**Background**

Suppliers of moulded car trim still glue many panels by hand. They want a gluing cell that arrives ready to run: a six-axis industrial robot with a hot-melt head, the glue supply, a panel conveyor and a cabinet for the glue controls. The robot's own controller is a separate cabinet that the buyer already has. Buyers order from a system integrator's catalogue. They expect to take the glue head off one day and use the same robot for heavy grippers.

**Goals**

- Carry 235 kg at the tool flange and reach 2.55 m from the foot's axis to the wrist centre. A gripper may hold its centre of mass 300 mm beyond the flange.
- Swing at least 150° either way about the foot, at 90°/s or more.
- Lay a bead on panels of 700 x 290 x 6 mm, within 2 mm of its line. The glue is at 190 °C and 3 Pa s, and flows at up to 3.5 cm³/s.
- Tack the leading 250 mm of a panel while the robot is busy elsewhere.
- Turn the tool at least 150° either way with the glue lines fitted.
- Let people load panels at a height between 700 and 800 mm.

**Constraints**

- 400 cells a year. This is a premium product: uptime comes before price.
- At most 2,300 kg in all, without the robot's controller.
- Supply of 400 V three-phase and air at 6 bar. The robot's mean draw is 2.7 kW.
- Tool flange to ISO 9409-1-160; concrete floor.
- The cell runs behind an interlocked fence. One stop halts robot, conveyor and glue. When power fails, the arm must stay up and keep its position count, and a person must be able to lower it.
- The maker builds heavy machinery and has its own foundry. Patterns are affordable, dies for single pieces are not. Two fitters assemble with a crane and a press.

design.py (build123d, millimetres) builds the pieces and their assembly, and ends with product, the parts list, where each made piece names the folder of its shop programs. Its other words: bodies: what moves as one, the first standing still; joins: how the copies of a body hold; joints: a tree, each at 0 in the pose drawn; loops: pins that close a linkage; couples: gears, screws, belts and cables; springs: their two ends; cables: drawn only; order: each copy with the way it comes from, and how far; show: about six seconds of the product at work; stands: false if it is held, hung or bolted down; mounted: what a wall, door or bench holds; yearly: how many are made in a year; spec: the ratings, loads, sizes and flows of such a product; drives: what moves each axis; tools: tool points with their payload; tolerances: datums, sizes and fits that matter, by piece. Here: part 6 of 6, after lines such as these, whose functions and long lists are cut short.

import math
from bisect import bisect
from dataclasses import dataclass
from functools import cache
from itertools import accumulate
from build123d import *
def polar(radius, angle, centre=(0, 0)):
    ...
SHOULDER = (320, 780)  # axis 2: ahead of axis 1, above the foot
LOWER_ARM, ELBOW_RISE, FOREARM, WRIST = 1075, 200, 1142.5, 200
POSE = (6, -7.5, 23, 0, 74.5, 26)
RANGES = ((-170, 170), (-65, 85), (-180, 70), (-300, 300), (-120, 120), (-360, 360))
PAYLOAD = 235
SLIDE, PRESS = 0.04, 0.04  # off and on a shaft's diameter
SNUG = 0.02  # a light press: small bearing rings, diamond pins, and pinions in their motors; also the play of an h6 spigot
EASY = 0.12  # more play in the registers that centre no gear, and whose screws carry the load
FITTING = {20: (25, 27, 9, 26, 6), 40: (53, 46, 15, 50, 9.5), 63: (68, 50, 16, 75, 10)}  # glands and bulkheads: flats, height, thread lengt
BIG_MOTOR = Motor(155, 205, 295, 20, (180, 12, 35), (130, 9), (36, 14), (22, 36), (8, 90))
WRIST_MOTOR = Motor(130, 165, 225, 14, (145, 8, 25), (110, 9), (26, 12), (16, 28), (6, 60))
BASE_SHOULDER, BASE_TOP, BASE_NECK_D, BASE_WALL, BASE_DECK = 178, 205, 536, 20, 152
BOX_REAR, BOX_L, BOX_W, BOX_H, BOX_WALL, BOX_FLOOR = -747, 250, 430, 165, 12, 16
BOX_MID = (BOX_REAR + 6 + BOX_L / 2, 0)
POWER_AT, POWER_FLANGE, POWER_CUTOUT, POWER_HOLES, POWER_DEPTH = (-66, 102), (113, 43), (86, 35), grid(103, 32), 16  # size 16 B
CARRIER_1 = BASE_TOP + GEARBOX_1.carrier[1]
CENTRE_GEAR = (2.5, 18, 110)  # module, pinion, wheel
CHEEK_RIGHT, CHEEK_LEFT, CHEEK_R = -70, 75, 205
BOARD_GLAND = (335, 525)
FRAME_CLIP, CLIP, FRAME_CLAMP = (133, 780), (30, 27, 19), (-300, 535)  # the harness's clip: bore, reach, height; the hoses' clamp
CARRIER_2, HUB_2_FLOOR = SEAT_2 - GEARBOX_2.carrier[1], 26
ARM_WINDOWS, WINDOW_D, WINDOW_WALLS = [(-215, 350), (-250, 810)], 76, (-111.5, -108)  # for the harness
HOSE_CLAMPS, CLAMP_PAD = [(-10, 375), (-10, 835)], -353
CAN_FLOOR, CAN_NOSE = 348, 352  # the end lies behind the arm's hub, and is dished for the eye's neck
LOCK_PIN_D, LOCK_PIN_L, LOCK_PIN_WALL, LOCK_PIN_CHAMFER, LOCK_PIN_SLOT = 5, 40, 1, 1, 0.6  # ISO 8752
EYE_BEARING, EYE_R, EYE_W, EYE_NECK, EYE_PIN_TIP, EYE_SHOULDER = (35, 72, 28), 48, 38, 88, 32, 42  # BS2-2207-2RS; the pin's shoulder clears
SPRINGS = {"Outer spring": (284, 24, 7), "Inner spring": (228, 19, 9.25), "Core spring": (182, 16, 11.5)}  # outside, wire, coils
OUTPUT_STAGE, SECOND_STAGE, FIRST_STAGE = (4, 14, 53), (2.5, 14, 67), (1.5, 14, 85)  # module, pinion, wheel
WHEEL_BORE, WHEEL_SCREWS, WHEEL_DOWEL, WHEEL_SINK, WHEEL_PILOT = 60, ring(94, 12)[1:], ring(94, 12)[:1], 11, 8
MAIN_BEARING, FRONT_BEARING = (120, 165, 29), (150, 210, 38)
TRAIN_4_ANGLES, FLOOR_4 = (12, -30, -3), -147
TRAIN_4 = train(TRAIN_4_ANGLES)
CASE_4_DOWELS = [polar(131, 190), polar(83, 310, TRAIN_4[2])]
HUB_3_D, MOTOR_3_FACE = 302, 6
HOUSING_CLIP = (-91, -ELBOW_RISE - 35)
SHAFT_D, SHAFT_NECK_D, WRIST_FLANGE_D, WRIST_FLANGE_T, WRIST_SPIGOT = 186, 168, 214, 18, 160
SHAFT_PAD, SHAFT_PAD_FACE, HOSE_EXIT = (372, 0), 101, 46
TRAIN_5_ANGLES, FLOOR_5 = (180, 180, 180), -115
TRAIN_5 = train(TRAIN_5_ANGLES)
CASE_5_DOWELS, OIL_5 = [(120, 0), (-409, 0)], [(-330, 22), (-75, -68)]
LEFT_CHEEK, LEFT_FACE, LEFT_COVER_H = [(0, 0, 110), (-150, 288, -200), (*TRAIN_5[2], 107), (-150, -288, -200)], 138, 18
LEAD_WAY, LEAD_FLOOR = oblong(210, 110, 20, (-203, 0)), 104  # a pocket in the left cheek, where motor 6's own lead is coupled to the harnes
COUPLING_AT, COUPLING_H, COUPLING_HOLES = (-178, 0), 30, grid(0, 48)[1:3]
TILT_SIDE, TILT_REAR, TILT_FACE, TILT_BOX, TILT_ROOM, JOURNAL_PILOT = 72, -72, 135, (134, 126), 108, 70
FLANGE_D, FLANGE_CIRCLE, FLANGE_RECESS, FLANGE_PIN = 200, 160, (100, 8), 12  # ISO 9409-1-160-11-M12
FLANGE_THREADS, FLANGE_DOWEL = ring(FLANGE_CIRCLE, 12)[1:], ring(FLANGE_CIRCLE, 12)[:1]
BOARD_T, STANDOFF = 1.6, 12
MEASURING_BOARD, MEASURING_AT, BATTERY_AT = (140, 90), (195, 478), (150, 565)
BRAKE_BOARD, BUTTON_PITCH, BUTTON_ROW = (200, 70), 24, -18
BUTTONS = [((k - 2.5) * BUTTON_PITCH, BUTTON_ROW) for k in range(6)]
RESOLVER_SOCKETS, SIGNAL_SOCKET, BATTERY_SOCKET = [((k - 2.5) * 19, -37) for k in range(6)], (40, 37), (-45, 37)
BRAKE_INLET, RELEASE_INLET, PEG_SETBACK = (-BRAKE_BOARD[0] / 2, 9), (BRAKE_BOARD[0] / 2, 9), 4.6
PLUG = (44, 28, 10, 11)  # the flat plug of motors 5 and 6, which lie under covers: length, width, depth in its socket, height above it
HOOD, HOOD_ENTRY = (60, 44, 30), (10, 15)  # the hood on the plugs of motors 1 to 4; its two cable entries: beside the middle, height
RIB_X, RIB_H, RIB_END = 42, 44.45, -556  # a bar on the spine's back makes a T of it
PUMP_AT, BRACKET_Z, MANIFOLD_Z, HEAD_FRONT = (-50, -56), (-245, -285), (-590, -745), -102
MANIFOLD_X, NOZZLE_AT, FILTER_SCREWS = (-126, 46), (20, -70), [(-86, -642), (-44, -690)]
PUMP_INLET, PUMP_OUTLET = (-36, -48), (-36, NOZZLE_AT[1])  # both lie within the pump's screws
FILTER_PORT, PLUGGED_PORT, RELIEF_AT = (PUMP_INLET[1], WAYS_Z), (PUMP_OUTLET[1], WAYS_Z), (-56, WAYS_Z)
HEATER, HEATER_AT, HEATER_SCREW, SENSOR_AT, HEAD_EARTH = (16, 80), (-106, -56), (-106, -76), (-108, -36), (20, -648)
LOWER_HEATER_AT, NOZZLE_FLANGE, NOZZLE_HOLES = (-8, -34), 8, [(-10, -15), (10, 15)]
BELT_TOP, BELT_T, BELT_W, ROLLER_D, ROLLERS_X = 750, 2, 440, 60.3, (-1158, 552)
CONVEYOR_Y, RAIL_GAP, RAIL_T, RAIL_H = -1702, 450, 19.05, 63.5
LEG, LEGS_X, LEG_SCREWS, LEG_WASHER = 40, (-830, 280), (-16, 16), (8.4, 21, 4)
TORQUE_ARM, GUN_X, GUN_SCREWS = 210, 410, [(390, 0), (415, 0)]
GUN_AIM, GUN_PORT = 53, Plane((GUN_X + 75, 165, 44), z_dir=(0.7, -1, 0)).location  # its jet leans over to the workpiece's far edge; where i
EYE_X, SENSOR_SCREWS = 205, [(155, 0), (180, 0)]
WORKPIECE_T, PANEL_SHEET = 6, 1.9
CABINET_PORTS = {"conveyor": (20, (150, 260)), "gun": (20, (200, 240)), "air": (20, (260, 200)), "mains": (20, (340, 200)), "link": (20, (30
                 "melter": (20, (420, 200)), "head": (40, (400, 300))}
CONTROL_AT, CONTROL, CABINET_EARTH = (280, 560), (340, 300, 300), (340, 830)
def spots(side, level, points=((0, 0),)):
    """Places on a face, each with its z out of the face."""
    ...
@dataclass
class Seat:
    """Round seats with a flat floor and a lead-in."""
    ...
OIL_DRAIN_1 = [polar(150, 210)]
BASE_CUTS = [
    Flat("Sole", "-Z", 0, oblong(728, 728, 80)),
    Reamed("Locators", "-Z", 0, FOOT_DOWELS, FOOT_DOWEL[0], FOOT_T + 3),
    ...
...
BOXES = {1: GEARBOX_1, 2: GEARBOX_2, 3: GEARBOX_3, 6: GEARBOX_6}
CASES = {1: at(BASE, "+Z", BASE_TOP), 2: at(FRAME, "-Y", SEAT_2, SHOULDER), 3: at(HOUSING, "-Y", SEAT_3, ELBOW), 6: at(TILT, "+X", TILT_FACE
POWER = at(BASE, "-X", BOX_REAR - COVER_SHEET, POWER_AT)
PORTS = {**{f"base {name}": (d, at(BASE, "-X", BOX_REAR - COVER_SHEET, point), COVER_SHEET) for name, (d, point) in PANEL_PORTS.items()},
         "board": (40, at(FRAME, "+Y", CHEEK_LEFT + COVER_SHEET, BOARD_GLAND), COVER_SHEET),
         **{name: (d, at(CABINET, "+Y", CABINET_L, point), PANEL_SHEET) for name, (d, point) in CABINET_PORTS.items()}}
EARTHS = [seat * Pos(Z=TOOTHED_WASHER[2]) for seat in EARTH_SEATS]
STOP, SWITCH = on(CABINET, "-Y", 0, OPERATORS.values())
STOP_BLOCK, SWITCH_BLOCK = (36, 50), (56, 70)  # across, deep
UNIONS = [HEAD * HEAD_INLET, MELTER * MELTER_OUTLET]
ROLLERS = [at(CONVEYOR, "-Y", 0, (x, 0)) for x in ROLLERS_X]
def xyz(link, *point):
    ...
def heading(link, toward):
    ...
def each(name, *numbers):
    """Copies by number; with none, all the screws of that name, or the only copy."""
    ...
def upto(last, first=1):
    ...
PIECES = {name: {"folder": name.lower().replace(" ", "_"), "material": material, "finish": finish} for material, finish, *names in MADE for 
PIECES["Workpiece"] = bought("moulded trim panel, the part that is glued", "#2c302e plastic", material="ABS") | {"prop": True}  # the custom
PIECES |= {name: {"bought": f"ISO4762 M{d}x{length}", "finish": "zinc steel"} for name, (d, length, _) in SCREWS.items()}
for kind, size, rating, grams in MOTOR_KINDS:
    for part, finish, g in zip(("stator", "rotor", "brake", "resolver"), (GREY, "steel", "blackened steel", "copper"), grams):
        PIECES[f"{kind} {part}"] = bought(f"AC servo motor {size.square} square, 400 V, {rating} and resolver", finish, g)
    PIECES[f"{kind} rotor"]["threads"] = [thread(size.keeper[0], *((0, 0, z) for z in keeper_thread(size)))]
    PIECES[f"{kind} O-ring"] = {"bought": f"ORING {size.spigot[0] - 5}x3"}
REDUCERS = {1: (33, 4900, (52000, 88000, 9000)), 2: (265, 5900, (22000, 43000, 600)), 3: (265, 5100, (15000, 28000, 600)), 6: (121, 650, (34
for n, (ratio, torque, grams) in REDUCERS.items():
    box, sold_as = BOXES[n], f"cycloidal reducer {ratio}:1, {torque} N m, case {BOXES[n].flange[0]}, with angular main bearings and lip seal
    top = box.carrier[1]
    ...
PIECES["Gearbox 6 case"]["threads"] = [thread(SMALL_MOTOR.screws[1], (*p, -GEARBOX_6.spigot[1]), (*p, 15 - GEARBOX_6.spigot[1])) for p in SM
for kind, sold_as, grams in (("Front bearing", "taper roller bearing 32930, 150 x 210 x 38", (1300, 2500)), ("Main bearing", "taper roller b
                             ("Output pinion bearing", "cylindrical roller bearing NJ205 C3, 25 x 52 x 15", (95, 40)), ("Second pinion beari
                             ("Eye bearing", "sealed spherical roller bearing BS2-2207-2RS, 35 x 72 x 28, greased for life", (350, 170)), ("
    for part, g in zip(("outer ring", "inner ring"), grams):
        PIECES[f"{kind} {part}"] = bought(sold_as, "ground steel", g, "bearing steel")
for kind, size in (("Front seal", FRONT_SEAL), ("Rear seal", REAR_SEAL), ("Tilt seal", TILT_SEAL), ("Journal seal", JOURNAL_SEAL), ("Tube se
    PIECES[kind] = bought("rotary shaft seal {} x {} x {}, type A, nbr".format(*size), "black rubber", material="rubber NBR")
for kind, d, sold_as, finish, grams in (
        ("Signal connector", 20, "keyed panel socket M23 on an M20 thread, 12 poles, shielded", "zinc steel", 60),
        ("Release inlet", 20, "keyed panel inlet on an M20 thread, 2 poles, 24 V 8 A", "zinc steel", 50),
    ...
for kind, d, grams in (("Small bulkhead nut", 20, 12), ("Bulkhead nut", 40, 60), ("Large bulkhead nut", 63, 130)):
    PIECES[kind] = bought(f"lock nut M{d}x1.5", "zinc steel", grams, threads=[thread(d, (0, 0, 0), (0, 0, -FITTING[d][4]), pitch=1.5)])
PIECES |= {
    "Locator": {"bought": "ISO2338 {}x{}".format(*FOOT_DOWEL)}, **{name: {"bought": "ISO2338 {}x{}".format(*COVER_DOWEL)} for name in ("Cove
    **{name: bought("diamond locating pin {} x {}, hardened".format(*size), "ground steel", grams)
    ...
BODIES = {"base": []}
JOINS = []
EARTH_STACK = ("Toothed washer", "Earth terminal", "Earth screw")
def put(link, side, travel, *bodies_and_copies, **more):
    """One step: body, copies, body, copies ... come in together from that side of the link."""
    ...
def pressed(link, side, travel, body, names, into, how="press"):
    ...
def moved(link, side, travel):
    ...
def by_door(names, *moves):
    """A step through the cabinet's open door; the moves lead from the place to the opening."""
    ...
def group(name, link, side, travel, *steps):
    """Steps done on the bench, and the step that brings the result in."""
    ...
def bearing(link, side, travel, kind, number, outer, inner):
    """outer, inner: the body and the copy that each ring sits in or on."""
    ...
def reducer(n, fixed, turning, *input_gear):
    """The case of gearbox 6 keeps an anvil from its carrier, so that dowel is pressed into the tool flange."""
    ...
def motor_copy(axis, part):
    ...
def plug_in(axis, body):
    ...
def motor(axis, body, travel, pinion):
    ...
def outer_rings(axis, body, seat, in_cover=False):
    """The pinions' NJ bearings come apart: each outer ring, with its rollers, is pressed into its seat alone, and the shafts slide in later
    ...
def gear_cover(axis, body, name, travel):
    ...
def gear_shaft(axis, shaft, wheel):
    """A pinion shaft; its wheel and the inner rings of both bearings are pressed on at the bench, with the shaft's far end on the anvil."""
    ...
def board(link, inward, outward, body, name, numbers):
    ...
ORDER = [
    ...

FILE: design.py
    *group("wrist", FORK, "+X", 60, put(FORK, "+X", 0, "forearm", "Wrist housing"), *outer_rings(5, "forearm", "Wrist housing-1"),
           *(step for k, side in ((1, "-Y"), (2, "+Y")) for step in (
               pressed(FORK, side, 100, "forearm", each("Tilt seal", k), "Wrist housing-1"),
               pressed(FORK, side, 100, "forearm", each("Main bearing outer ring", k + 1), "Wrist housing-1"))),
           put(FORK, "+X", 280, "tilt housing", "Tilt housing"),
           # each journal gets its cone under the press, and goes in with it
           *group("cable journal", FORK, "+Y", 90, put(FORK, "+Y", 0, "tilt housing", "Cable journal"), put(FORK, "-Y", 70, "tilt housing", each("Shim pack", 3)),
                  pressed(FORK, "-Y", 70, "tilt housing", each("Main bearing inner ring", 3), "Cable journal-1")),
           put(FORK, "+Y", 100, "tilt housing", "Journal screw"), pressed(FORK, "+Y", 30, "forearm", "Journal seal", "Wrist housing-1"), put(FORK, "-Z", 20, "forearm", "Grease nipple"),
           *group("drive journal", FORK, "-Y", 110, put(FORK, "-Y", 0, "tilt housing", "Drive journal"),
                  pressed(FORK, "-Y", 50, "tilt housing", each("Main bearing inner ring", 2), "Drive journal-1")),
           pressed(FORK, "-Y", 120, "tilt housing", "Journal dowel", "Drive journal-1"),
           put(FORK, "-Y", 80, "tilt housing", each("Shim pack", 2)), pressed(FORK, "-Y", 80, "tilt housing", each("Output wheel", 2), "Drive journal-1"),
           put(FORK, "-Y", 130, "tilt housing", "Wheel 5 screw"),
           *gear_shaft(5, "Second pinion", "First wheel"), *gear_shaft(5, "Output pinion", "Second wheel"),
           pressed(FORK, "-Y", 20, "forearm", ["Cover dowel-2", "Diamond cover dowel-2"], "Wrist housing-1"),
           *gear_cover(5, "forearm", "Wrist gear cover", 70), put(FORK, "-Y", 70, "forearm", "Gear cover screw"), put(FORK, "-Y", 30, "forearm", each("Oil plug", 8, 9)),
           # motor 6's lead is threaded through the journal, plug first, while the tilt housing is empty
           put(FORK, "+Y", 50, "forearm", "Lead socket"), put(FORK, "+Y", 50, "forearm", "Coupling screw"),
           *group("axis 6 unit", TILT, "+X", 300, *reducer(6, "tilt housing", "tool flange"), *motor(6, "tilt housing", 60, "Gearbox 6 input gear-1")),
           put(TILT, "+X", 50, "tilt housing", "Gearbox 6 screw"),
           *group("tool flange", TILT, "+X", 40, put(TILT, "+X", 0, "tool flange", "Tool flange"), pressed(TILT, "-X", 40, "tool flange", each("Link dowel", 4), "Tool flange-1"),
                  pressed(TILT, "+X", 30, "tool flange", "Tool dowel", "Tool flange-1")), put(TILT, "+X", 60, "tool flange", "Flange screw"),
           plug_in(6, "tilt housing"), put(TILT, "-X", 90, "tilt housing", "Motor 6 cap"), put(TILT, "-X", 90, "tilt housing", "Cap screw"), *motor(5, "forearm", 290, "Motor pinion-2")),
    *(put(SHAFT, "-X", 50, "forearm", each("Wrist screw", *upto(k + 3, k))) for k in (1, 9, 5, 13)),
    # the harness is drawn in with all its plugs on
    *(plug_in(axis, body) for axis, body in enumerate(("frame", "frame", "arm housing", "arm housing", "forearm"), 1)), pressed(FORK, "+Y", 20, "forearm", each("Flat plug", 3), "Lead socket-1"),
    put(FORK, "+Y", 40, "forearm", "Wrist cable cover"), put(FORK, "+Y", 50, "forearm", "Cable cover screw"),
    # balancer, closed in a press
    *group("balancer", CAN, "-Z", 520, put(CAN, "+Z", 0, "balancer", "Balancer housing"),
           *group("rod guide", CAN, "+Z", 210, pressed(CAN, "+Z", 0, "balancer", "Rod guide", "Balancer housing-1"),
                  *(pressed(CAN, side, 50, "balancer", [name], "Rod guide-1") for name, side in (("Rod bush-1", "-Z"), ("Rod bush-2", "+Z"), ("Rod wiper-1", "+Z")))),
           *(pressed(CAN, side, 40, "balancer", each("Trunnion bush", k), "Balancer housing-1") for k, side in ((1, "-Y"), (2, "+Y"))),
           *(put(CAN, "-Z", 540, "balancer", name) for name in SPRINGS),
           *group("piston", CAN, "-Z", 580, put(CAN, "+Z", 0, "rod", "Piston rod"), put(CAN, "-Z", 80, "rod", "Piston"), put(CAN, "-Z", 60, "rod", "Piston nut"),
                  {"put": pressed(CAN, "+X", 0, "rod", each("Lock pin", 1), "Piston rod-1")["put"], "path": [moved(CAN, "+X", LOCK_PIN_L - 1), moved(CAN, "-Z", 30)]}),
           put(CAN, "+Z", 40, "rod", "Rod eye"), pressed(CAN, "+X", 50, "rod", each("Lock pin", 2), "Piston rod-1"),
           bearing(CAN, "-Y", 50, "Eye bearing", 1, ("rod", "Rod eye-1"), ("lower arm", "Eye pin-1")), put(CAN, "+Y", 30, "lower arm", "Eye washer"),
           put(CAN, "-Z", 30, "balancer", "Balancer lid"), put(CAN, "-Z", 40, "balancer", "Lid screw")),
    put(FRAME, "-Y", 90, "frame", each("Trunnion pin", 1)), put(FRAME, "-Y", 30, "frame", each("Pin screw", 1, 2, 3)),
    put(FRAME, "+Y", 90, "frame", each("Trunnion pin", 2)), put(FRAME, "+Y", 30, "frame", each("Pin screw", 4, 5, 6)),
    put(ARM, "-Y", 220, "lower arm", "Eye pin"), put(ARM, "-Y", 30, "lower arm", each("Pin screw", 7, 8, 9)),
    # boards, connectors and hose holders
    *group("measuring unit", FRAME, "+Y", 45, put(FRAME, "+Y", 0, "frame", "Board cover"), *board(FRAME, "-Y", "+Y", "frame", "Measuring board", upto(10, 7)),
           put(FRAME, "-Y", 30, "frame", "Backup battery"), put(FRAME, "+Y", 20, "frame", each("Standoff screw", 11, 12)),
           put(FRAME, "+Y", 30, "frame", "Cable gland"), put(FRAME, "-Y", 30, "frame", each("Bulkhead nut", 1))),
    put(FRAME, "+Y", 20, "frame", each("Sheet cover screw", *upto(16, 11))),
    *(put(BASE, "+Z", 160, "base", each(name, 1)) for name in EARTH_STACK),
    *group("connectors", BASE, "-X", 40, put(BASE, "-X", 0, "base", "Connector plate"), pressed(BASE, "+X", 20, "base", each("Small clinch nut", *upto(4)), "Connector plate-1"),
           put(BASE, "-X", 30, "base", ["Power connector-1", "Signal connector-1", "Release inlet-1", "Hose coupling-1", "Conduit gland-1"]), put(BASE, "-X", 40, "base", "Connector screw"),
           put(BASE, "+X", 30, "base", each("Small bulkhead nut", 1, 2, 3) + each("Large bulkhead nut", 1))),
    put(BASE, "-X", 20, "base", each("Sheet cover screw", *upto(10, 7))),
    *group("brake release unit", BASE, "+Z", 40, put(BASE, "+Z", 0, "base", "Base cover"), put(BASE, "+Z", 20, "base", each("Button boot", *upto(6))),
           put(BASE, "+Z", 20, "base", "Button guard"), put(BASE, "-Z", 20, "base", "Guard screw"), *board(BASE, "-Z", "+Z", "base", "Brake release board", upto(6))),
    put(BASE, "+Z", 20, "base", each("Sheet cover screw", *upto(6))),
    put(ARM, "-Y", 30, "lower arm", each("Hose clamp", 1, 2)), put(ARM, "-Y", 100, "lower arm", each("Hose clamp screw", 1, 2)),
    put(FRAME, "+Y", 30, "frame", each("Hose clamp", 3)), put(FRAME, "+Y", 100, "frame", each("Hose clamp screw", 3)), pressed(ARM, "-X", 30, "lower arm", each("Grommet", 1, 2), "Lower arm-1", "snap"),
    *(put(FRAME, "+Y", 40, body, each(name, k)) for k, body in ((1, "frame"), (2, "arm housing")) for name in ("Harness clip", "Clip screw")),
    put(SHAFT, "+Y", 30, "forearm", "Hose swivel"), put(SHAFT, "+Y", 70, "forearm", "Swivel screw"),
    # glue head
    *group("spine", HEAD, "-Z", 30, put(HEAD, "+Z", 0, "tool flange", "Head spine"), pressed(HEAD, "+Z", 20, "tool flange", ["Spine dowel-1", "Diamond spine dowel-1"], "Head spine-1"),
           put(HEAD, "+Z", 20, "tool flange", "Head adapter"), put(HEAD, "+Y", 90, "tool flange", "Spine rib"), put(HEAD, "+Z", 40, "tool flange", "Spine screw"),
           put(HEAD, "+Y", 70, "tool flange", "Rib screw")),
    put(HEAD, "-Z", 40, "tool flange", "Adapter screw"),
    *group("metering unit", HEAD, "-Y", 60, *(put(HEAD, side, travel, "tool flange", name) for name, side, travel in (
        ("Manifold", "+Z", 0), (each("Cartridge heater", 2), "-Z", 90), (each("Heater screw", 2), "-Z", 30), (each("Port O-ring", 4), "-Z", 10), ("Nozzle", "-Z", 30), ("Nozzle screw", "-Z", 30),
        ("Passage plug", "+X", 20), (each("Port O-ring", 1), "+X", 10), ("Filter block", "+X", 30), ("Filter screw", "+X", 160), (["Valve body-1", "Glue valve-1"], "+Z", 160),
        (each("Port O-ring", 2, 3), "+Z", 10), ("Metering pump", "+Z", 30), ("Pump screw", "+Z", 90), ("Temperature sensor", "+Z", 30),
        ("Cartridge heater", "+Z", 90), (each("Heater screw", 1), "+Z", 30), ("Pump bracket", "+Z", 50), ("Metering motor", "+Z", 30), ("Metering motor screw", "+Z", 30)))),
    put(HEAD, "-X", 160, "tool flange", each("Insulating washer", 1, 2)), put(HEAD, "+Y", 90, "tool flange", ["Head screw-1", "Long head screw-1", *each("Manifold screw")]),
    *(put(HEAD, "+Y", 20, "tool flange", each(name, 3)) for name in EARTH_STACK), put(HEAD, "+Y", 60, "tool flange", "Relief valve"), put(UNIONS[0], "+Z", 30, "tool flange", each("Hose union", 1)),
    # conveyor
    *group("conveyor", FLOOR, "-Y", 600, put(FLOOR, "+Z", 0, "base", "Slider bed"), put(FLOOR, "-Z", 70, "base", each("Cross member", 1, 2)),
           *(step for k, side, other in ((1, "-Y", "+Y"), (2, "+Y", "-Y")) for step in (
               put(FLOOR, side, 30, "base", each("Conveyor side", k)), put(FLOOR, other, 30, "base", each("Bed screw", *upto(4 * k, 4 * k - 3))),
               put(FLOOR, side, 50, "base", each("Cross member screw", 2 * k - 1, 2 * k)))),
           put(FLOOR, "+X", 30, "base", each("Jack bolt", 1, 2)),
           *(step for k, side, body, name in ((1, "-X", "drive roller", "Drive roller-1"), (2, "+X", "idler roller", "Idler roller-1")) for step in (
               *group(body, FLOOR, side, 60, put(FLOOR, side, 0, body, [name]), *(s for j, end, back in ((k, "-Y", "+Y"), (k + 2, "+Y", "-Y")) for s in group(
                   f"roller block {j}", FLOOR, end, 90, put(FLOOR, end, 0, "base", each("Roller block", j)),  # pressed on by a sleeve through the shaft way
                   bearing(FLOOR, back, 30, "Roller bearing", j, ("base", f"Roller block-{j}"), (body, name))))),
               put(FLOOR, side, 140, "base", ("Block screw", "Idler block screw")[k - 1]))),
           put(FLOOR, "+Z", 0, "base", "Conveyor belt", in_place="threaded"), put(FLOOR, "+X", 20, "drive roller", "Roller key"),
           put(FLOOR, "-Y", 80, "base", "Gear motor", "drive roller", "Gear motor shaft"), put(FLOOR, "-Y", 130, "base", "Gear motor screw"),
           *(step for k, side in ((1, "-Y"), (2, "+Y")) for step in (
               put(FLOOR, side, 30, "base", each("Long leg", k)), *(put(FLOOR, side, 100, "base", each(name, 2 * k - 1, 2 * k)) for name in ("Leg washer", "Long leg screw")))),
           put(FLOOR, "-Z", 30, "base", each("Short leg", 1, 2)), put(FLOOR, "+Z", 100, "base", each("Short leg screw", 1, 2)),
           put(FLOOR, "+Y", 90, "base", "Fixed glue gun"), put(FLOOR, "+Y", 40, "base", "Gun screw"), put(GUN_PORT, "+Z", 20, "base", "Hose cuff"),
           put(FLOOR, "+Y", 30, "base", "Photo-eye"), put(FLOOR, "+Y", 30, "base", "Photo-eye screw")),
    pressed(FLOOR, "-Y", 400, "base", "Workpiece", "Conveyor belt-1", "rests"),
    # pedestal and cabinet, stitch-welded by MIG
    *group("pedestal", FLOOR, "+Z", 100, put(FLOOR, "+Z", 0, "base", "Pedestal top"), pressed(FLOOR, "-Z", 20, "base", each("Clinch nut", 10, 11), "Pedestal top-1"),
           *(pressed(FLOOR, side, 60, "base", each("Pedestal wall", k), "Pedestal top-1", "weld") for k, side in ((1, "+Y"), (2, "-Y"))),
           pressed(FLOOR, "-Z", 20, "base", "Pedestal floor", "Pedestal wall-1", "weld")),
    put(FLOOR, "+Z", 100, "base", [f"Melter {part}-1" for part in ("chassis", "panel", "housing", "tank", "hood")]), put(FLOOR, "+Z", 30, "base", "Melter screw"),
    put(UNIONS[1], "+Z", 30, "base", each("Hose union", 2)),
    *group("cabinet", FLOOR, "+Z", 100, put(FLOOR, "+Z", 0, "base", "Cabinet floor"), pressed(FLOOR, "-Z", 20, "base", each("Clinch nut", *upto(9, 5)), "Cabinet floor-1"),
           pressed(FLOOR, "-Z", 30, "base", each("Cabinet foot", *upto(4)), "Cabinet floor-1", "weld"),
           *(pressed(FLOOR, side, 40, "base", name, to, "weld") for name, side, to in (
               ("Cabinet tower", "+Z", "Cabinet floor-1"), ("Cabinet deck", "+Y", "Cabinet floor-1"), ("Cabinet back", "+X", "Cabinet floor-1"), ("Cabinet front", "-X", "Cabinet floor-1"),
               ("Cabinet sill", "-X", "Cabinet front-1"))),
           pressed(FLOOR, "+Z", 60, "base", "Hoop", "Cabinet deck-1", "weld"),
           *group("cross bar", FLOOR, "+Z", 60, pressed(FLOOR, "+Z", 0, "base", "Cross bar", "Hoop-1", "weld"), *(put(FLOOR, "+Y", 300, "base", each("Slider", k)) for k in (1, 2))),
           put(FLOOR, "+Z", 30, "base", each("Star knob", 1, 2)), put(FLOOR, "+Z", 130, "base", "Post"), by_door("Post screw", [0, 0, -200]),
           put(FLOOR, "-Y", 30, "base", ["Stop button-1", "Switch handle-1"]), by_door(["Stop contacts-1", "Main switch-1"], [0, 60, 0], [0, 0, -400], [0, 450, 0]),
           put(FLOOR, "+Y", 30, "base", ["Cable gland-2", "Mains inlet-1", "Signal connector-2", "Hose coupling-2", *each("Small gland", 1, 2, 3)]),
           put(FLOOR, "-Y", 30, "base", ["Bulkhead nut-2", *each("Small bulkhead nut", *upto(9, 4))]),
           *(by_door(each(name, 2), [0, 0, 120]) for name in EARTH_STACK), by_door("Glue controller", [0, 0, 120]), by_door("Controller screw", [0, 0, 400]),
           pressed(FLOOR, "+X", 20, "base", each("Clinch nut", *upto(4)), "Cabinet front-1"), pressed(FLOOR, "-X", 30, "base", "Vent grille", "Cabinet front-1", "snap"),
           put(FLOOR, "-X", 30, "base", "Cabinet door"), put(FLOOR, "-X", 20, "base", "Door screw"), pressed(FLOOR, "-X", 30, "base", each("Door pull", 1, 2), "Cabinet door-1", "snap")),
]
JOINS += [["Lock pin-2", "Rod eye-1", "press"], ["Pedestal wall-1", "Pedestal wall-2", "weld"], ["Pedestal floor-1", "Pedestal wall-2", "weld"], ["Cabinet deck-1", "Cabinet tower-1", "weld"],
          *([f"Cabinet {side}-1", f"Cabinet {wrap}-1", "weld"] for side in ("front", "back") for wrap in ("deck", "tower"))]


# ---- Joints and gearing
def hinge(name, fixed, moves, place, side="+Z", **more):
    return {"name": name, "type": "hinge", "on": fixed, "moves": moves, "at": xyz(place), "axis": heading(place, side), **more}


LINKS = ["base", "frame", "lower arm", "arm housing", "forearm", "tilt housing", "tool flange"]
AXES = [(CASES[1], "+Z"), (CASES[2], "-Z"), (CASES[3], "-Z"), (HOUSING, "+X"), (FORK, "+Y"), (CASES[6], "+Z")]

JOINTS = [
    *(hinge(f"axis {k + 1}", LINKS[k], LINKS[k + 1], *AXES[k], range=[end - POSE[k] for end in RANGES[k]]) for k in range(6)),
    *(hinge(f"rotor {k + 1}", LINKS[link], f"rotor {k + 1}", PINIONS[k], "-Z") for k, link in enumerate((1, 1, 3, 3, 4, 5))),
    hinge("centre gear", "frame", "centre gear", at(FRAME, "+Z", CARRIER_1)),
    *(hinge(f"{name} {k + 4}", LINKS[k + 3], f"{name} {k + 4}", places[k], "-Z") for k in (0, 1) for name, places in (("output pinion", OUTPUT_SHAFTS), ("second pinion", SECOND_SHAFTS))),
    hinge("balancer swing", "frame", "balancer", CAN, "+Y"),
    {"name": "balancer stroke", "type": "slide", "on": "balancer", "moves": "rod", "at": xyz(CAN, 0, 0, CAN_NOSE), "axis": heading(CAN, "+Z")},
    hinge("conveyor", "base", "drive roller", ROLLERS[0], "-Z"), hinge("idler", "base", "idler roller", ROLLERS[1], "-Z"),  # forward is +x
]
COUPLES = [
    *({"follows": "centre gear" if n == 1 else f"rotor {n}", "drive": f"axis {n}", "ratio": -REDUCERS[n][0], "between": [f"Gearbox {n} input gear-1", f"Gearbox {n} carrier-1"], "unit": True} for n in BOXES),
    {"follows": "rotor 1", "drive": "centre gear", "ratio": -CENTRE_GEAR[2] / CENTRE_GEAR[1], "between": ["Axis 1 pinion-1", "Gearbox 1 input gear-1"]},
    *({"follows": f"{follows} {n}", "drive": f"{drive} {n}", "ratio": -stage[2] / stage[1], "between": [f"{pinion}-{n - 3}", f"{wheel}-{n - 3}"]} for n in (4, 5)
      for stage, follows, drive, pinion, wheel in ((OUTPUT_STAGE, "output pinion", "axis", "Output pinion shaft", "Output wheel"),
                                                   (SECOND_STAGE, "second pinion", "output pinion", "Second pinion shaft", "Second wheel"),
                                                   (FIRST_STAGE, "rotor", "second pinion", "Motor pinion", "First wheel"))),
    {"follows": "idler", "drive": "conveyor", "between": ["Idler roller-1", "Drive roller-1"], "belt": "Conveyor belt-1"},
]
DRIVE_RATINGS = [(4400, 11000, 100), (5800, 14000, 90), (5100, 11000, 90), (1320, 2900, 170), (1320, 2900, 120), (650, 1500, 190)]  # N m rated and peak, degrees a second


# ---- Harness and hoses. A route is a list of (body, point, direction)
def run(body, link, *points):
    """Points (x, y, z) of a link, or (x, y, z, direction) where the direction is fixed."""
    return [(body, Vector(xyz(link, *p[:3])), Vector(heading(link, p[3])) if p[3:] else None) for p in points]


def backward(route):
    return [(body, point, None if toward is None else -toward) for body, point, toward in route[::-1]]


def cable(d, finish, *routes):
    route, through = [stop for stops in routes for stop in stops], []
    for (_, before, _), (body, point, toward), (_, after, _) in zip(route[:1] + route, route, route[1:] + route[-1:]):
        if toward is None:
            a, b = point - before, after - point
            toward = a * b.length ** 2 + b * a.length ** 2 if a.length and b.length else a + b
        through.append([body, [round(v, 2) for v in point], [round(v, 4) for v in toward.normalized()]])
    return {"d": d, "finish": finish, "through": through}


def inner_end(port, side="-Z", u=0):
    d, place, _ = PORTS[port]
    return run("base", place, (u, 0, -FITTING[d][2], side))


def outer_end(port, side="+Z", u=0):
    d, place, _ = PORTS[port]
    return run("base", place, (u, 0, FITTING[d][1], side))


def power_pin(u, v=0):
    return run("base", POWER, (u, v, -POWER_DEPTH, "-Z"))


def through_base(angle):
    """From the connector box up through axis 1, where the leads are free to twist; the angle is the lead's place in the bundle."""
    y, up = polar(28, angle)
    return run("base", BASE, (-480, y, 70 + up), (-110, y, 52 + up, "+X"), (-up, y, 162, "+Z")) + run("frame", FRAME, (-up, y, 470, "+Z"))


def from_board(socket, angle=None):
    """From a socket of the measuring board out through the gland."""
    (x, z), (u, v), (a, b) = shifted([socket], MEASURING_AT)[0], BOARD_GLAND, (0, 0) if angle is None else polar(8, angle)
    return run("frame", FRAME, (x, CHEEK_LEFT - STANDOFF - BOARD_T, z, "-Y"), ((x + u) / 2, -8, (z + v) / 2), (u + a, 55, v + b, "+Y"), (u + a, 126, v + b, "+Y"),
               (u - 55, 178 + a, v + b, "-X"))


def through_arm(a, b):
    """From the frame's clip to the arm housing's: a slack loop over each of axes 2 and 3, and the lower arm's inside between them. a, b: the lead's place in the bundle."""
    (low_y, low_z), (high_y, high_z), (_, reach, height) = *ARM_WINDOWS, CLIP
    return (run("frame", FRAME, (60 + b, 80 + a, 690), *((FRAME_CLIP[0] - reach + b, CHEEK_SKIN + height + a, FRAME_CLIP[1] + z, "+Z") for z in (-12, 12)),
                (35 + b, 95 + a, 920 + b), (-100 + b, 80 + a, 1010 + b), (-120 + b, a - 10, 1130 - b))
            + run("lower arm", ARM, (-270, a - 175, 345 - b), *((x, low_y + a, low_z - b, "+X") for x in (-125, -100)), (b - 10, a - 235, 580, "+Z"),
                  *((x, high_y + a, high_z + b, "-X") for x in (-96, -122)),
                  # this loop is long enough to pass round the outside of the gear case when the forearm bends over backward
                  (-270 - b, a - 200, 720), (a / 2 - 430, a - 55, 535 + b), (b - 535, 55 + a, 710))
            + run("arm housing", HOUSING, (b - 190, 8 + a, b - 400), *((HOUSING_CLIP[0] - reach + b, height + a, HOUSING_CLIP[1] + z, "+Z") for z in (-30, 12))))


def through_forearm(y, z):
    return (run("arm housing", HOUSING, (-170, y + 30, z - 172, "-X"), (-310, y + 10, z - 160), (-375, y, z - 80), (-280, y, z, "+X"), (-120, y, z, "+X"))
            + run("forearm", SHAFT, (250, y, z, "+X"), (600, y, z, "+X")))


def to_motor(axis, entry):
    """The last stretch to a motor's plug; entry: -1 for the power lead, 1 for the resolver's."""
    side, high = entry * (HOOD_ENTRY[0] if axis < 5 else 5.5), HOOD_ENTRY[1]
    end, x4, x5 = -HOOD[0] / 2, MOTOR_4_FACE + WRIST_MOTOR.length + high, TRAIN_5[2][0]
    return {
        1: run("frame", PLUGS[0], (side, -128, -60), (side, -62, high, "+Y"), (side, -HOOD[1] / 2, high, "+Y")),
        2: run("frame", FRAME, (140, 220, 640 + side), (200, 350, 725 + side), (SHOULDER[0] + end, CHEEK_LEFT + BIG_MOTOR.length + high, SHOULDER[1] + side, "+X")),
        3: run("arm housing", HOUSING, (-112, 78, side / 2 - 165, "+Y"), (-120, 288, side - 195), (end, MOTOR_3_FACE + BIG_MOTOR.length + high, side - ELBOW_RISE, "+X")),
        4: run("arm housing", HOUSING, (-128, 78, side / 2 - 168, "+Y"), (-135, 315, side - 170), (30, 345, -135 - side),
               (x4, TRAIN_4[2][0] + side, TRAIN_4[2][1] - 60, "+Z"), (x4, TRAIN_4[2][0] + side, TRAIN_4[2][1] - HOOD[1] / 2, "+Z")),
        5: through_forearm(-13, 0.6 * side) + run("forearm", FORK, (x5 - 84, 70, side, "+Y"), (x5 - 84, 114, side, "+Y"), (x5 - 57, 141, side, "+X"), (x5 - PLUG[0] / 2 - 2, 141, side, "+X")),
        6: through_forearm(-20, 0.6 * side)
        + run("forearm", FORK, (x5 - 80, 70, 26 + 0.6 * side, "+Y"), (x5 - 80, 118, 26 + 0.6 * side, "+Y"), *((x5 + x, 142, 26 + 0.6 * side, "+X") for x in (-56, 30)),
              (COUPLING_AT[0] - PLUG[0] / 2 - 2, LEAD_FLOOR + COUPLING_H + 6, side, "+X")),
    }[axis]


def motor_6_lead(z):
    """From the coupling in the left cheek through the journal, and back along the motor."""
    return (run("forearm", FORK, (COUPLING_AT[0] + PLUG[0] / 2 + 3, LEAD_FLOOR + 16, z, "+X"), *((x, LEFT_FACE + 6, z, "+X") for x in (-98, -32)), (6, 108, z, "-Y"))
            + run("tilt housing", TILT, (10, 76, z, "-Y"), (-16, 49.5, z, "-X"), (-70, 49.5, z, "-X"), (-111, 55, z, "-X"), (-134, 34, z, "-Y"), (-133, 24, z, "-Y")))


def process_hose(k):
    """The heated glue hose (k = 1), and air with the head's wiring (k = -1): a slack loop round the balancer, up the lower arm and through the forearm."""
    x, y, aside, in_bore = HOSE_CLAMPS[0][0] + k * HOSE_PITCH / 2, CLAMP_PAD - HOSE_RISE, k * HOSES[-k] / 2, {1: (6, 8.5), -1: (9, -14)}[k]
    return (outer_end("base hoses", "-Z", -aside) + inner_end("base hoses", "-Z", -aside) + through_base(75 + 25 * k)
            + run("frame", FRAME, (-140, 45, 572 - 12 * k), *((FRAME_CLAMP[0] + u, LUG_SKIN + HOSE_RISE, FRAME_CLAMP[1] - k * HOSE_PITCH / 2, "-X") for u in (16, -16)),
                  (-640, 75, 500 - 12 * k), (-740, -130, 500 - 12 * k), (-585, -365, 565 - 12 * k), (-427, -446, 645 - 12 * k), (-202, -450, 739 - 12 * k), (60, -440, 849 - 14 * k))
            + run("lower arm", ARM, (x - 18, y, 280), *((x, y, z, "+Z") for _, z in HOSE_CLAMPS), (26 * k - 55, y - 3, 1050))
            # the bow behind the gear case is the slack for axis 3
            + run("arm housing", HOUSING, (-315, -250, 15 * k - 250), (-485, -110 - 10 * k, 10 * k - 250), (-470, 45 - 12 * k, 8 * k - 85),
                  (-285, *in_bore, "+X"), (-120, *in_bore, "+X"))
            + run("forearm", SHAFT, (SHAFT_PAD[0] - 85, *in_bore, "+X"), *((SHAFT_PAD[0], y, aside, "+Y") for y in (85, SHAFT_PAD_FACE + 50))))


def from_controller(x, z):
    return run("base", CABINET, (x, CONTROL_AT[1] + CONTROL[1] / 2, z, "+Y"))


def out_through(port):
    return inner_end(port, "+Z") + outer_end(port)


def to_cabinet(k, port):
    """Down behind the far short leg, over the floor, and tied along the back of the conduit."""
    leg = (LEGS_X[1] + 12 + 10 * k, CONVEYOR_Y + RAIL_OUT + 17)
    return (run("base", FLOOR, (*leg, 600, "-Z"), (*leg, 80, "-Z"), (350 + 12 * k, -1344, 5, (5, 7, 0)), (885 + 12 * k, -607, 5, (5, 6, 0)), (1300, -300 - 12 * k, 30),
                (1535, -340, 135 - 10 * k), (1552, -830, 242 - 10 * k))
            + backward(from_controller(190 + 35 * k, CABINET_PORTS[port][1][1]) + out_through(port)))


def head_line(k, *rest):
    """From the junction box on the filter block, up behind the spine and its rib, and down through a guide in the bracket."""
    (x, y), lane = LINE_GUIDES[k], 9 * k
    return run("tool flange", HEAD, (64 + lane, -22, -592, "+Z"), (90 + lane, -4, -520), (RIB_X + 8, RIB_BACK + 12 + lane, -365), (-20 - lane, 45, -235 - lane), (-90, 0, -180 - lane),
               (x, y, BRACKET_Z[0] + 6, "-Z"), (x, y, BRACKET_Z[1] - 20, "-Z"), *rest)


LEAD, DARK_HOSE, WHITE_LINE, EARTH_LEAD, AIR_LINE = "#2b2d2f rubber", "#5c6261 rubber", "#e8e8ea plastic", "#8fb52c plastic", "#3f7fd0 plastic"
POWER_LEADS = {1: (14, 5), 2: (14, 335), 3: (14, 190), 4: (8, 220), 5: (8, 242), 6: (7, 264)}  # diameter, place in axis 1's tube
BUNDLE = {3: ((-7.5, 0), (-1.5, 10)), 4: ((4, 4.2), (4.5, 11.3)), 5: ((4, -4.2), (-1.5, -10)), 6: ((11, 0), (4.5, -11.3))}  # places of the power and the resolver lead
CABLES = [
    *(cable(d, LEAD, power_pin(44 - 12 * n), through_base(angle), through_arm(*BUNDLE[n][0]) if n > 2 else run("frame", FRAME, *[(48, 78, 570)] * (n == 2)), to_motor(n, -1))
      for n, (d, angle) in POWER_LEADS.items()),
    *(cable(5, LEAD, from_board(RESOLVER_SOCKETS[n - 1], 60 * n), run("frame", FRAME, *[(60, 100, 515 + 6 * n)] * (n != 2), *[(15, 52, 560)] * (n == 1)),
            through_arm(*BUNDLE[n][1]) if n > 2 else [], to_motor(n, 1)) for n in POWER_LEADS),
    cable(POWER_LEADS[6][0], LEAD, motor_6_lead(-5.5)), cable(5, LEAD, motor_6_lead(5.5)),
    cable(9, LEAD, inner_end("base signal"), through_base(300), run("frame", FRAME, (50, 78, 522)), backward(from_board(SIGNAL_SOCKET))),
    cable(3, LEAD, run("frame", FRAME, (BATTERY_AT[0], CHEEK_LEFT - 30, BATTERY_AT[1], "-Y"), (BATTERY_AT[0], 20, BATTERY_AT[1] - 28),
                       (MEASURING_AT[0] + BATTERY_SOCKET[0], CHEEK_LEFT - STANDOFF - BOARD_T, MEASURING_AT[1] + BATTERY_SOCKET[1], "+Y"))),
    cable(5, LEAD, inner_end("base release"), run("base", BASE, (BOX_MID[0] - 85, 22, 105), (BOX_MID[0] - 62, 130, 135), (*crosswise([RELEASE_INLET])[0], BOX_H - STANDOFF + 2.5, "-Y"))),
    cable(7, LEAD, power_pin(-30, -10), run("base", BASE, (BOX_MID[0] - 40, -165, 130), (*crosswise([BRAKE_INLET])[0], BOX_H - STANDOFF + 3.5, "+Y"))),
    *(cable(4, LEAD, run("base", BASE, (x, y, BOX_H - STANDOFF + 2, "-X"), (x - 36, (1.4 * y + POWER_AT[0]) / 2, 128)), backward(power_pin(0.4 * y, -12)))
      for x, y in crosswise([(u, BRAKE_BOARD[1] / 2) for u, _ in BUTTONS])),  # each brake's pair joins its motor's lead at the connector
    *(cable(d, DARK_HOSE, process_hose(k)) for k, d in HOSES.items()),
    # both lines run on inside each of the two thick conduits, where they aren't drawn
    cable(CONDUIT_D, "#6f7473 rubber", run("forearm", SHAFT, (SHAFT_PAD[0], SHAFT_PAD_FACE + 50, 0, "+Y"), (490, 305, 60), (831, 235, 162)),
          run("tool flange", HEAD, (230, -50, 299), (307, -50, 120), (335, -50, -78), (316, -50, -250), (256, -52, -410)), run("tool flange", UNIONS[0], (0, 0, UNION[1], "-Z"))),
    cable(CONDUIT_D, "#4a4f4f rubber", outer_end("base hoses"),
          run("base", FLOOR, (225, 955, 100, "+X"), (372, 800, 65, "-Y"), (404, 306, 110), (626, 170, 31), (983, 236, 25), (1358, 200, 25), (1500, -341, 151), (1520, -843, 255),
              (1600, -1035, 215), (1790, -1085, 110), (2160, -1070, 40, "+X"), (2440, -780, 280), (2420, -520, 660, "+Z")), run("base", UNIONS[1], (0, 0, UNION[1], "-Z"))),
    cable(32, "#f0604c rubber", run("base", MELTER, (-270, 225, 125, "-X")),
          run("base", FLOOR, (1500, -428, 902), (1392, -432, 760), (1380, -460, 420), (1150, -800, 260), (760, -1290, 520)), run("base", FAR_RAIL * GUN_PORT, (0, 0, 60, "-Z"))),
    cable(8, WHITE_LINE, head_line(0, (-70, -112, -560), (14, -120, -736), (NOZZLE_AT[0], NOZZLE_AT[1] - 8, MANIFOLD_Z[1] - 15, "+Y"))),  # the nozzle's heater
    cable(6, LEAD, run("tool flange", HEAD, (LOWER_HEATER_AT[0], LOWER_HEATER_AT[1] + 7, MANIFOLD_Z[1] - 11, "+Y"), (35, 18, -735), (90, -14, -690, "-Y"))),  # the lower heater
    *(cable(8, WHITE_LINE, head_line(k, (*point, MANIFOLD_Z[0] + 20, "-Z"))) for k, point in ((1, HEATER_AT), (2, SENSOR_AT))),  # heater with its earth, and sensor
    cable(6, WHITE_LINE, run("tool flange", HEAD, (64, -90, -592, "+Z"), (66, -72, -400), (NOZZLE_AT[0] + 12, NOZZLE_AT[1], MANIFOLD_Z[0] + 260, "-X"))),  # the valve's pilot air
    cable(6, LEAD, run("tool flange", HEAD, (PUMP_AT[0], PUMP_AT[1] + 26, MANIFOLD_Z[0] + 45, "+Y"), (-10, 36, -575), (60, 36, -600), (110, -14, -620, "-Y"))),  # the pump's jacket
    cable(8, LEAD, run("tool flange", HEAD, (PUMP_AT[0], PUMP_AT[1] + 43, -150, "+Y"), (-20, 80, -205), (RIB_X + 10, RIB_BACK + 40, -365), (130, -26, -592, "-Z"))),
    cable(9, LEAD, run("base", CONVEYOR, (ROLLERS_X[0] + 150, -RAIL_OUT - 56, -44, "-Z"), (ROLLERS_X[0] + 170, -215, -92), (-900, 170, -42), (-700, 232, -40, "+X"), (130, 232, -40, "+X"), (240, 262, -52)),
          to_cabinet(0, "conveyor")),
    cable(9, LEAD, run("base", FAR_RAIL, (GUN_X + 60, 60, -12, "-Z"), (GUN_X - 10, 30, -62, "-X")), to_cabinet(1, "gun")),  # the gun's solenoid, which is plugged into the gun
    cable(4, LEAD, run("base", FAR_RAIL, (EYE_X, 10, -12, "-Z"), (EYE_X + 45, 22, -30, "+X"), (GUN_X + 20, 24, -36, "+X"), (GUN_X + 60, 30, -12, "+Z"))),
    cable(SERVICE_LINE_D, DARK_HOSE, from_controller(*CABINET_PORTS["head"][1]), out_through("head"),
          run("base", MELTER, (250, -400, -505), (290, 30, -300), (245, 165, 45 - UNION[0] / 2, "+Z"))),  # joins the heated hose in its cuff
    cable(11, LEAD, from_controller(420, 200), out_through("melter"), run("base", MELTER, (250, -400, -560), (260, -60, -300), (250, 60, -10), (165, 70, 45, "-X"))),
    cable(11, LEAD, inner_end("mains"), run("base", CABINET, (380, 860, 240), (510, 700, 250), (520, 330, 480)), run("base", SWITCH, (14, 0, -PANEL_SHEET - SWITCH_BLOCK[1], "+Z"))),
    *(cable(d, LEAD, run("base", place, (u, 0, -PANEL_SHEET - deep, "-Z")), run("base", CABINET, (x, 250, 600), (x, CONTROL_AT[1] - CONTROL[1] / 2, 330, "+Y")))
      for d, place, u, (_, deep), x in ((11, SWITCH, -14, SWITCH_BLOCK, 300), (6, STOP, 0, STOP_BLOCK, 220))),
    cable(8, LEAD, from_controller(300, 140), inner_end("link", "+Z")),
    cable(10, AIR_LINE, from_controller(260, 220), inner_end("air", "+Z")),
    *(cable(3.5, EARTH_LEAD, run(body, place, (19, 0, 2.1, "+X")), backward(end))
      for body, place, end in zip(("base", "base", "tool flange"), EARTHS, (power_pin(-38, 8), inner_end("mains", u=7), run("tool flange", HEAD, (70, -14, HEAD_EARTH[1], "+Y"))))),
    cable(14, LEAD, run("base", BASE, (OIL_DRAIN_1[0][0] - 32, OIL_DRAIN_1[0][1], BASE_DECK - 19, "-X"), (-280, -72, 100), (-500, -72, 60)), inner_end("base drain", "+Z")),  # gearbox 1's oil drain
]


# The belt is a shuttle, loaded and unloaded at its driven end, which stops at the gun for the robot's bead.
# Then the gun tacks its leading stretch, and the belt backs, with the workpiece's centre of mass still 125 short of the idler.
TACK = 300


def reach(x, y, lift, turn=0):
    """Joint values that put the upright head over (x, y), this much higher than it is drawn."""
    wrist = Vector(xyz(BASE.inverse(), x, y, FORK.position.Z + lift))
    out, up, upper = math.hypot(wrist.X, wrist.Y) - SHOULDER[0], wrist.Z - SHOULDER[1], math.hypot(FOREARM, ELBOW_RISE)
    span = math.hypot(out, up)
    first = math.degrees(math.atan2(wrist.Y, wrist.X))
    second = math.degrees(math.atan2(out, up) - math.acos((LOWER_ARM ** 2 + span ** 2 - upper ** 2) / (2 * LOWER_ARM * span)))
    third = 90 + math.degrees(math.atan2(ELBOW_RISE, FOREARM) - math.acos((LOWER_ARM ** 2 + upper ** 2 - span ** 2) / (2 * LOWER_ARM * upper)))
    angles = (first, second, third, 0, 90 - second - third, POSE[5] + first - POSE[0] + turn)
    return {f"axis {k + 1}": round(angle - POSE[k], 1) for k, angle in enumerate(angles)}


SHOW = [*({"move": reach(*stop), "seconds": 0.6} for stop in ((-230, -1520, -6), (-70, -1660, -6), (380, -1710, -6, 20), (380, -1500, -6, 20))),
        {"move": reach(150, -1500, 150), "seconds": 0.5},
        {"move": {"axis 1": -70, "axis 2": 25, "axis 3": -55, "axis 4": 45, "axis 5": -125, "axis 6": 90, "conveyor": round(math.degrees(2 * TACK / (ROLLER_D + BELT_T)))}, "seconds": 1.6},
        {"move": {**{f"axis {n}": 0 for n in upto(6)}, "conveyor": 0}, "seconds": 1.6}]


def close_sizes(cuts, *datums, geared=()):
    """Ground seats are held to H6, bored ones to H7, milled ones to H8. geared: the seats that set the centres of gears."""
    features = []
    for f in cuts:
        if isinstance(f, Seat) and f.lead:
            size = "H6" if f.ground else "H7" if f.d <= 100 else "H8"
            features.append({"at": xyz(spots(f.side, f.level, f.points)[0], 0, 0, -f.depth / 2), "d": f.d, "size": size, "ra": 1.6} | ({"position": 0.06 if f.d <= 100 else 0.07} if f.name in geared else {}))
    return {"general": "ISO 2768-mK", "datums": [list(point) for point in datums], "features": features}


def turned_sizes(spec, outside, inside=None, *more):
    """outside, inside: the band of each numbered step that fits, about its size as drawn."""
    features = [{"at": [0, steps[k][0] / 2, sum(steps[k][1:]) / 2 + 1.5], "size": size, "ra": 0.8}
                for steps, sizes in ((spec.outside, outside), (spec.inside, inside or {})) for k, size in sizes.items()]
    return {"general": "ISO 2768-mK", "features": [*features, *more]}


GEAR_SEATS = ("Output pinion bearing", "Second pinion bearing", "Motor 4 spigot", "Motor 5 spigot")

TOLERANCES = {
    "Base": close_sizes(BASE_CUTS, (*polar(380, 45), 0), (0, 0, BASE_TOP - 10)),
    "Frame": close_sizes(FRAME_CUTS, (0, -165, CARRIER_1), (0, 0, CARRIER_1 - 2)),
    "Lower arm": close_sizes(LOWER_ARM_CUTS, (0, CARRIER_2, 135), (0, CARRIER_2 + 2, 0)),
    "Arm housing": close_sizes(ARM_HOUSING_CUTS, (SPLIT_4, -132, 0), (FLOOR_4 + 10, 0, 0), geared=GEAR_SEATS),
    "Wrist housing": close_sizes(WRIST_CUTS, (60, SPLIT_5, 104), (0, FLOOR_5 + 10, 0), geared=GEAR_SEATS),
    "Elbow gear cover": close_sizes(ELBOW_COVER_CUTS, (SPLIT_4, -132, 0), *((SPLIT_4 - 4, *at) for at in CASE_4_DOWELS), geared=GEAR_SEATS),
    "Wrist gear cover": close_sizes(WRIST_COVER_CUTS, (60, SPLIT_5, 104), *((x, SPLIT_5 - 4, z) for x, z in CASE_5_DOWELS), geared=GEAR_SEATS),
    "Balancer housing": close_sizes(BALANCER_CUTS, (36, 0, CAN_NOSE), (0, 0, CAN_NOSE - 20)),
    "Rod eye": close_sizes(EYE_CUTS, (0, -EYE_W / 2, EYE_R - 6), (0, 0, 0)),
    "Roller block": close_sizes(BLOCK_CUTS, (40, RAIL_T / 2, 0), (0, 5, 0)),
    "Tool flange": turned_sizes(TOOL_DISC, {1: "h8"}, {0: "H7", 2: "H7"}, {"at": [*FLANGE_DOWEL[0], -5], "d": FLANGE_PIN, "size": "H7", "position": 0.05})
    | {"datums": [[0, 60, 0], [0, 0, -FLANGE_RECESS[1] / 2]]},
    "Head adapter": turned_sizes(HEAD_ADAPTER, {1: "js7"}),
    "Output pinion shaft": turned_sizes(OUTPUT_PINION, dict.fromkeys((0, 3, 5), "js5")),
    "Second pinion shaft": turned_sizes(SECOND_PINION, dict.fromkeys((0, 1, 5), "js5")),
    **{name: turned_sizes(spec, {0: "js5"}) for name, spec in (("Motor pinion", MOTOR_PINION), ("Axis 1 pinion", AXIS_1_PINION))},
    **{name: turned_sizes(spec, {}, {-1: "H6"}) for name, spec in (("First wheel", FIRST_GEAR), ("Second wheel", SECOND_GEAR), ("Output wheel", OUTPUT_GEAR))},
    "Drive journal": turned_sizes(DRIVE_JOURNAL, {0: "js7", 1: "h9", 2: "js6", 3: "js5"}),
    "Cable journal": turned_sizes(CABLE_JOURNAL, {0: "js7", 1: "h9", 2: "js6", 3: "h9"}),
    "Eye pin": turned_sizes(EYE_PIN, {1: "js6"}),
    "Trunnion pin": turned_sizes(TRUNNION_PIN, {0: "js7"}),
    "Rod guide": turned_sizes(ROD_GUIDE, {1: "js7"}, {0: "H7", 2: "H7", 3: "H8"}),
    **{name: turned_sizes(spec, {0: "js7", 4: "js7"}) for name, spec in (("Drive roller", DRIVE_ROLLER), ("Idler roller", IDLER_ROLLER))},
    "Tilt housing": close_sizes(TILT_CUTS, (TILT_FACE, 0, 84), (TILT_FACE - 10, 0, 0)),
    "Forearm shaft": {"general": "ISO 2768-mK", "features": [{"at": [x, 0, d / 2], "size": size, "ra": 0.8} for x, d, size in (
        (SHAFT_END - 3, WHEEL_BORE + SNUG, "js5"), (SHAFT_END + 12, MAIN_BEARING[0] + PRESS, "js6"), (SHAFT_COLLAR - 12, FRONT_BEARING[0] + PRESS, "js6"),
        (SHAFT_FLANGE + 2, WRIST_SPIGOT - EASY, "js8"))]},
}

product = {
    "name": "Six-axis industrial robot arm, 235 kg, 2.55 m, in a gluing cell",
    "yearly": 400,
    "pieces": PIECES,
    "bodies": BODIES,
    "joins": JOINS,
    "joints": JOINTS,
    "loops": [{"between": ["rod", "lower arm"], "at": xyz(EYE), "axis": heading(EYE, "+Y")}],
    "couples": COUPLES,
    "springs": [{"copy": f"{name}-1", "from": ["rod", xyz(CAN, 0, 0, seat)], "to": ["balancer", xyz(CAN, 0, 0, floor)]} for name, (seat, floor) in SPRING_SEATS.items()],
    # With the payload and the forearm level, axis 2 carries 11.9 kN m at full lean, of which the balancer takes 6.6.
    # The drive's share is greatest near 45 degrees of lean: 5.5 kN m of its rated 5.8
    "drives": [*({"joint": f"axis {n}", "by": motor_copy(n, "stator") + motor_copy(n, "rotor"), "rated": rated, "peak": peak, "speed": speed, "brake": True}
                 for n, (rated, peak, speed) in enumerate(DRIVE_RATINGS, 1)),
               {"joint": "conveyor", "by": ["Gear motor-1", "Gear motor shaft-1"], "rated": 15, "peak": 25, "speed": 420}],
    "tools": [{"on": "Tool flange-1", "at": xyz(HEAD), "payload_kg": PAYLOAD}],
    # Supply, from the controller's cabinet, which is left out:
    #   six drives, 400 V three-phase: 14 A rated and 35 A peak on axes 1 to 3, 7 A and 20 A on 4 and 5, 5 A and 14 A on 6 -> power connector -> one lead to each motor's plug
    #   brakes' lift line, 24 V 6 A -> power connector -> brake release board -> a pair in each motor's lead, 1 A each
    #   release buttons: a second 24 V, which the stop leaves on -> power connector; with the controller dead, any 24 V -> release inlet
    #   measuring, 24 V 0.3 A and the serial line -> signal connector -> measuring board -> resolver leads; the 7.2 V pack keeps the turn counts on 0.2 mA
    #   the two-channel stop circuit opens the controller's contactors, which cuts the drives and the lift line
    #   earth -> power connector -> a screw of its own in the base, and a core in each motor's lead
    # Supply of the cell: 400 V 16 A -> mains inlet -> the cabinet's earth screw, and main switch -> the glue controller's fuses and contactors -> melter, conveyor motor,
    #, and by the service line the head's motor, heaters, sensors and earth screw; the melter heats both its hoses, 80 W a metre
    #   air at 6 bar -> coupling -> the controller's valve -> service line -> glue valve
    #   link socket: the robot controller's trigger and speed signals, and both channels of its stop circuit, in series with the cabinet's stop button;
    #   that button, the robot's or the fence's gate stops robot, conveyor and pumps together, and shuts the valves
    #   glue at 25 bar: melter -> red hose -> fixed gun; and melter -> heated hose -> filter block -> manifold -> pump -> manifold -> valve -> nozzle
    #   the heated hose, 14 m of corrugated PTFE with an 8 mm bore, loses 17 bar at 4 cm3/s and 3 Pa s; the relief valve keeps the pump's outlet to 25 + 15 = 40 bar
    #   the two cartridges give 1000 W and the pump's jacket 200; manifold, pump and valve lose about 470 W at 190 C
    "cables": CABLES,
    "order": ORDER,
    "show": SHOW,
    "tolerances": TOLERANCES,
    # The cast and the sheet covers, and the links' faces on the reducers, are sealed with flange sealant, which isn't drawn
    # Robot, hot head and conveyor work behind an interlocked fence
    "stands": False,
    # The floor plate, the pedestal's floor and the cabinet, through its hollow feet, are anchored; the conveyor's legs stand on pins in the floor
    "mounted": ["Floor plate-1", *each("Long leg", 1, 2), *each("Short leg", 1, 2), "Pedestal floor-1", *each("Cabinet foot", *upto(4))],
    "spec": {"grams": 2025000, "volts": 400, "watts": 2700, "mates": [["Tool flange-1", "PCD 160"]], "hot": dict.fromkeys(each("Cartridge heater", 1, 2), 190),
             "flows": [{"of": "hot-melt glue", "bar": 40, "bore": NOZZLE_BORE, "in": xyz(HEAD, *start), "out": xyz(HEAD, *end)} for start, end in (
                 ((MANIFOLD_X[1] - 4, *FILTER_PORT), (*PUMP_INLET, MANIFOLD_Z[0] - 4)), ((*PUMP_OUTLET, MANIFOLD_Z[0] - 4), (*NOZZLE_AT, MANIFOLD_Z[1] - 4)))]},
}
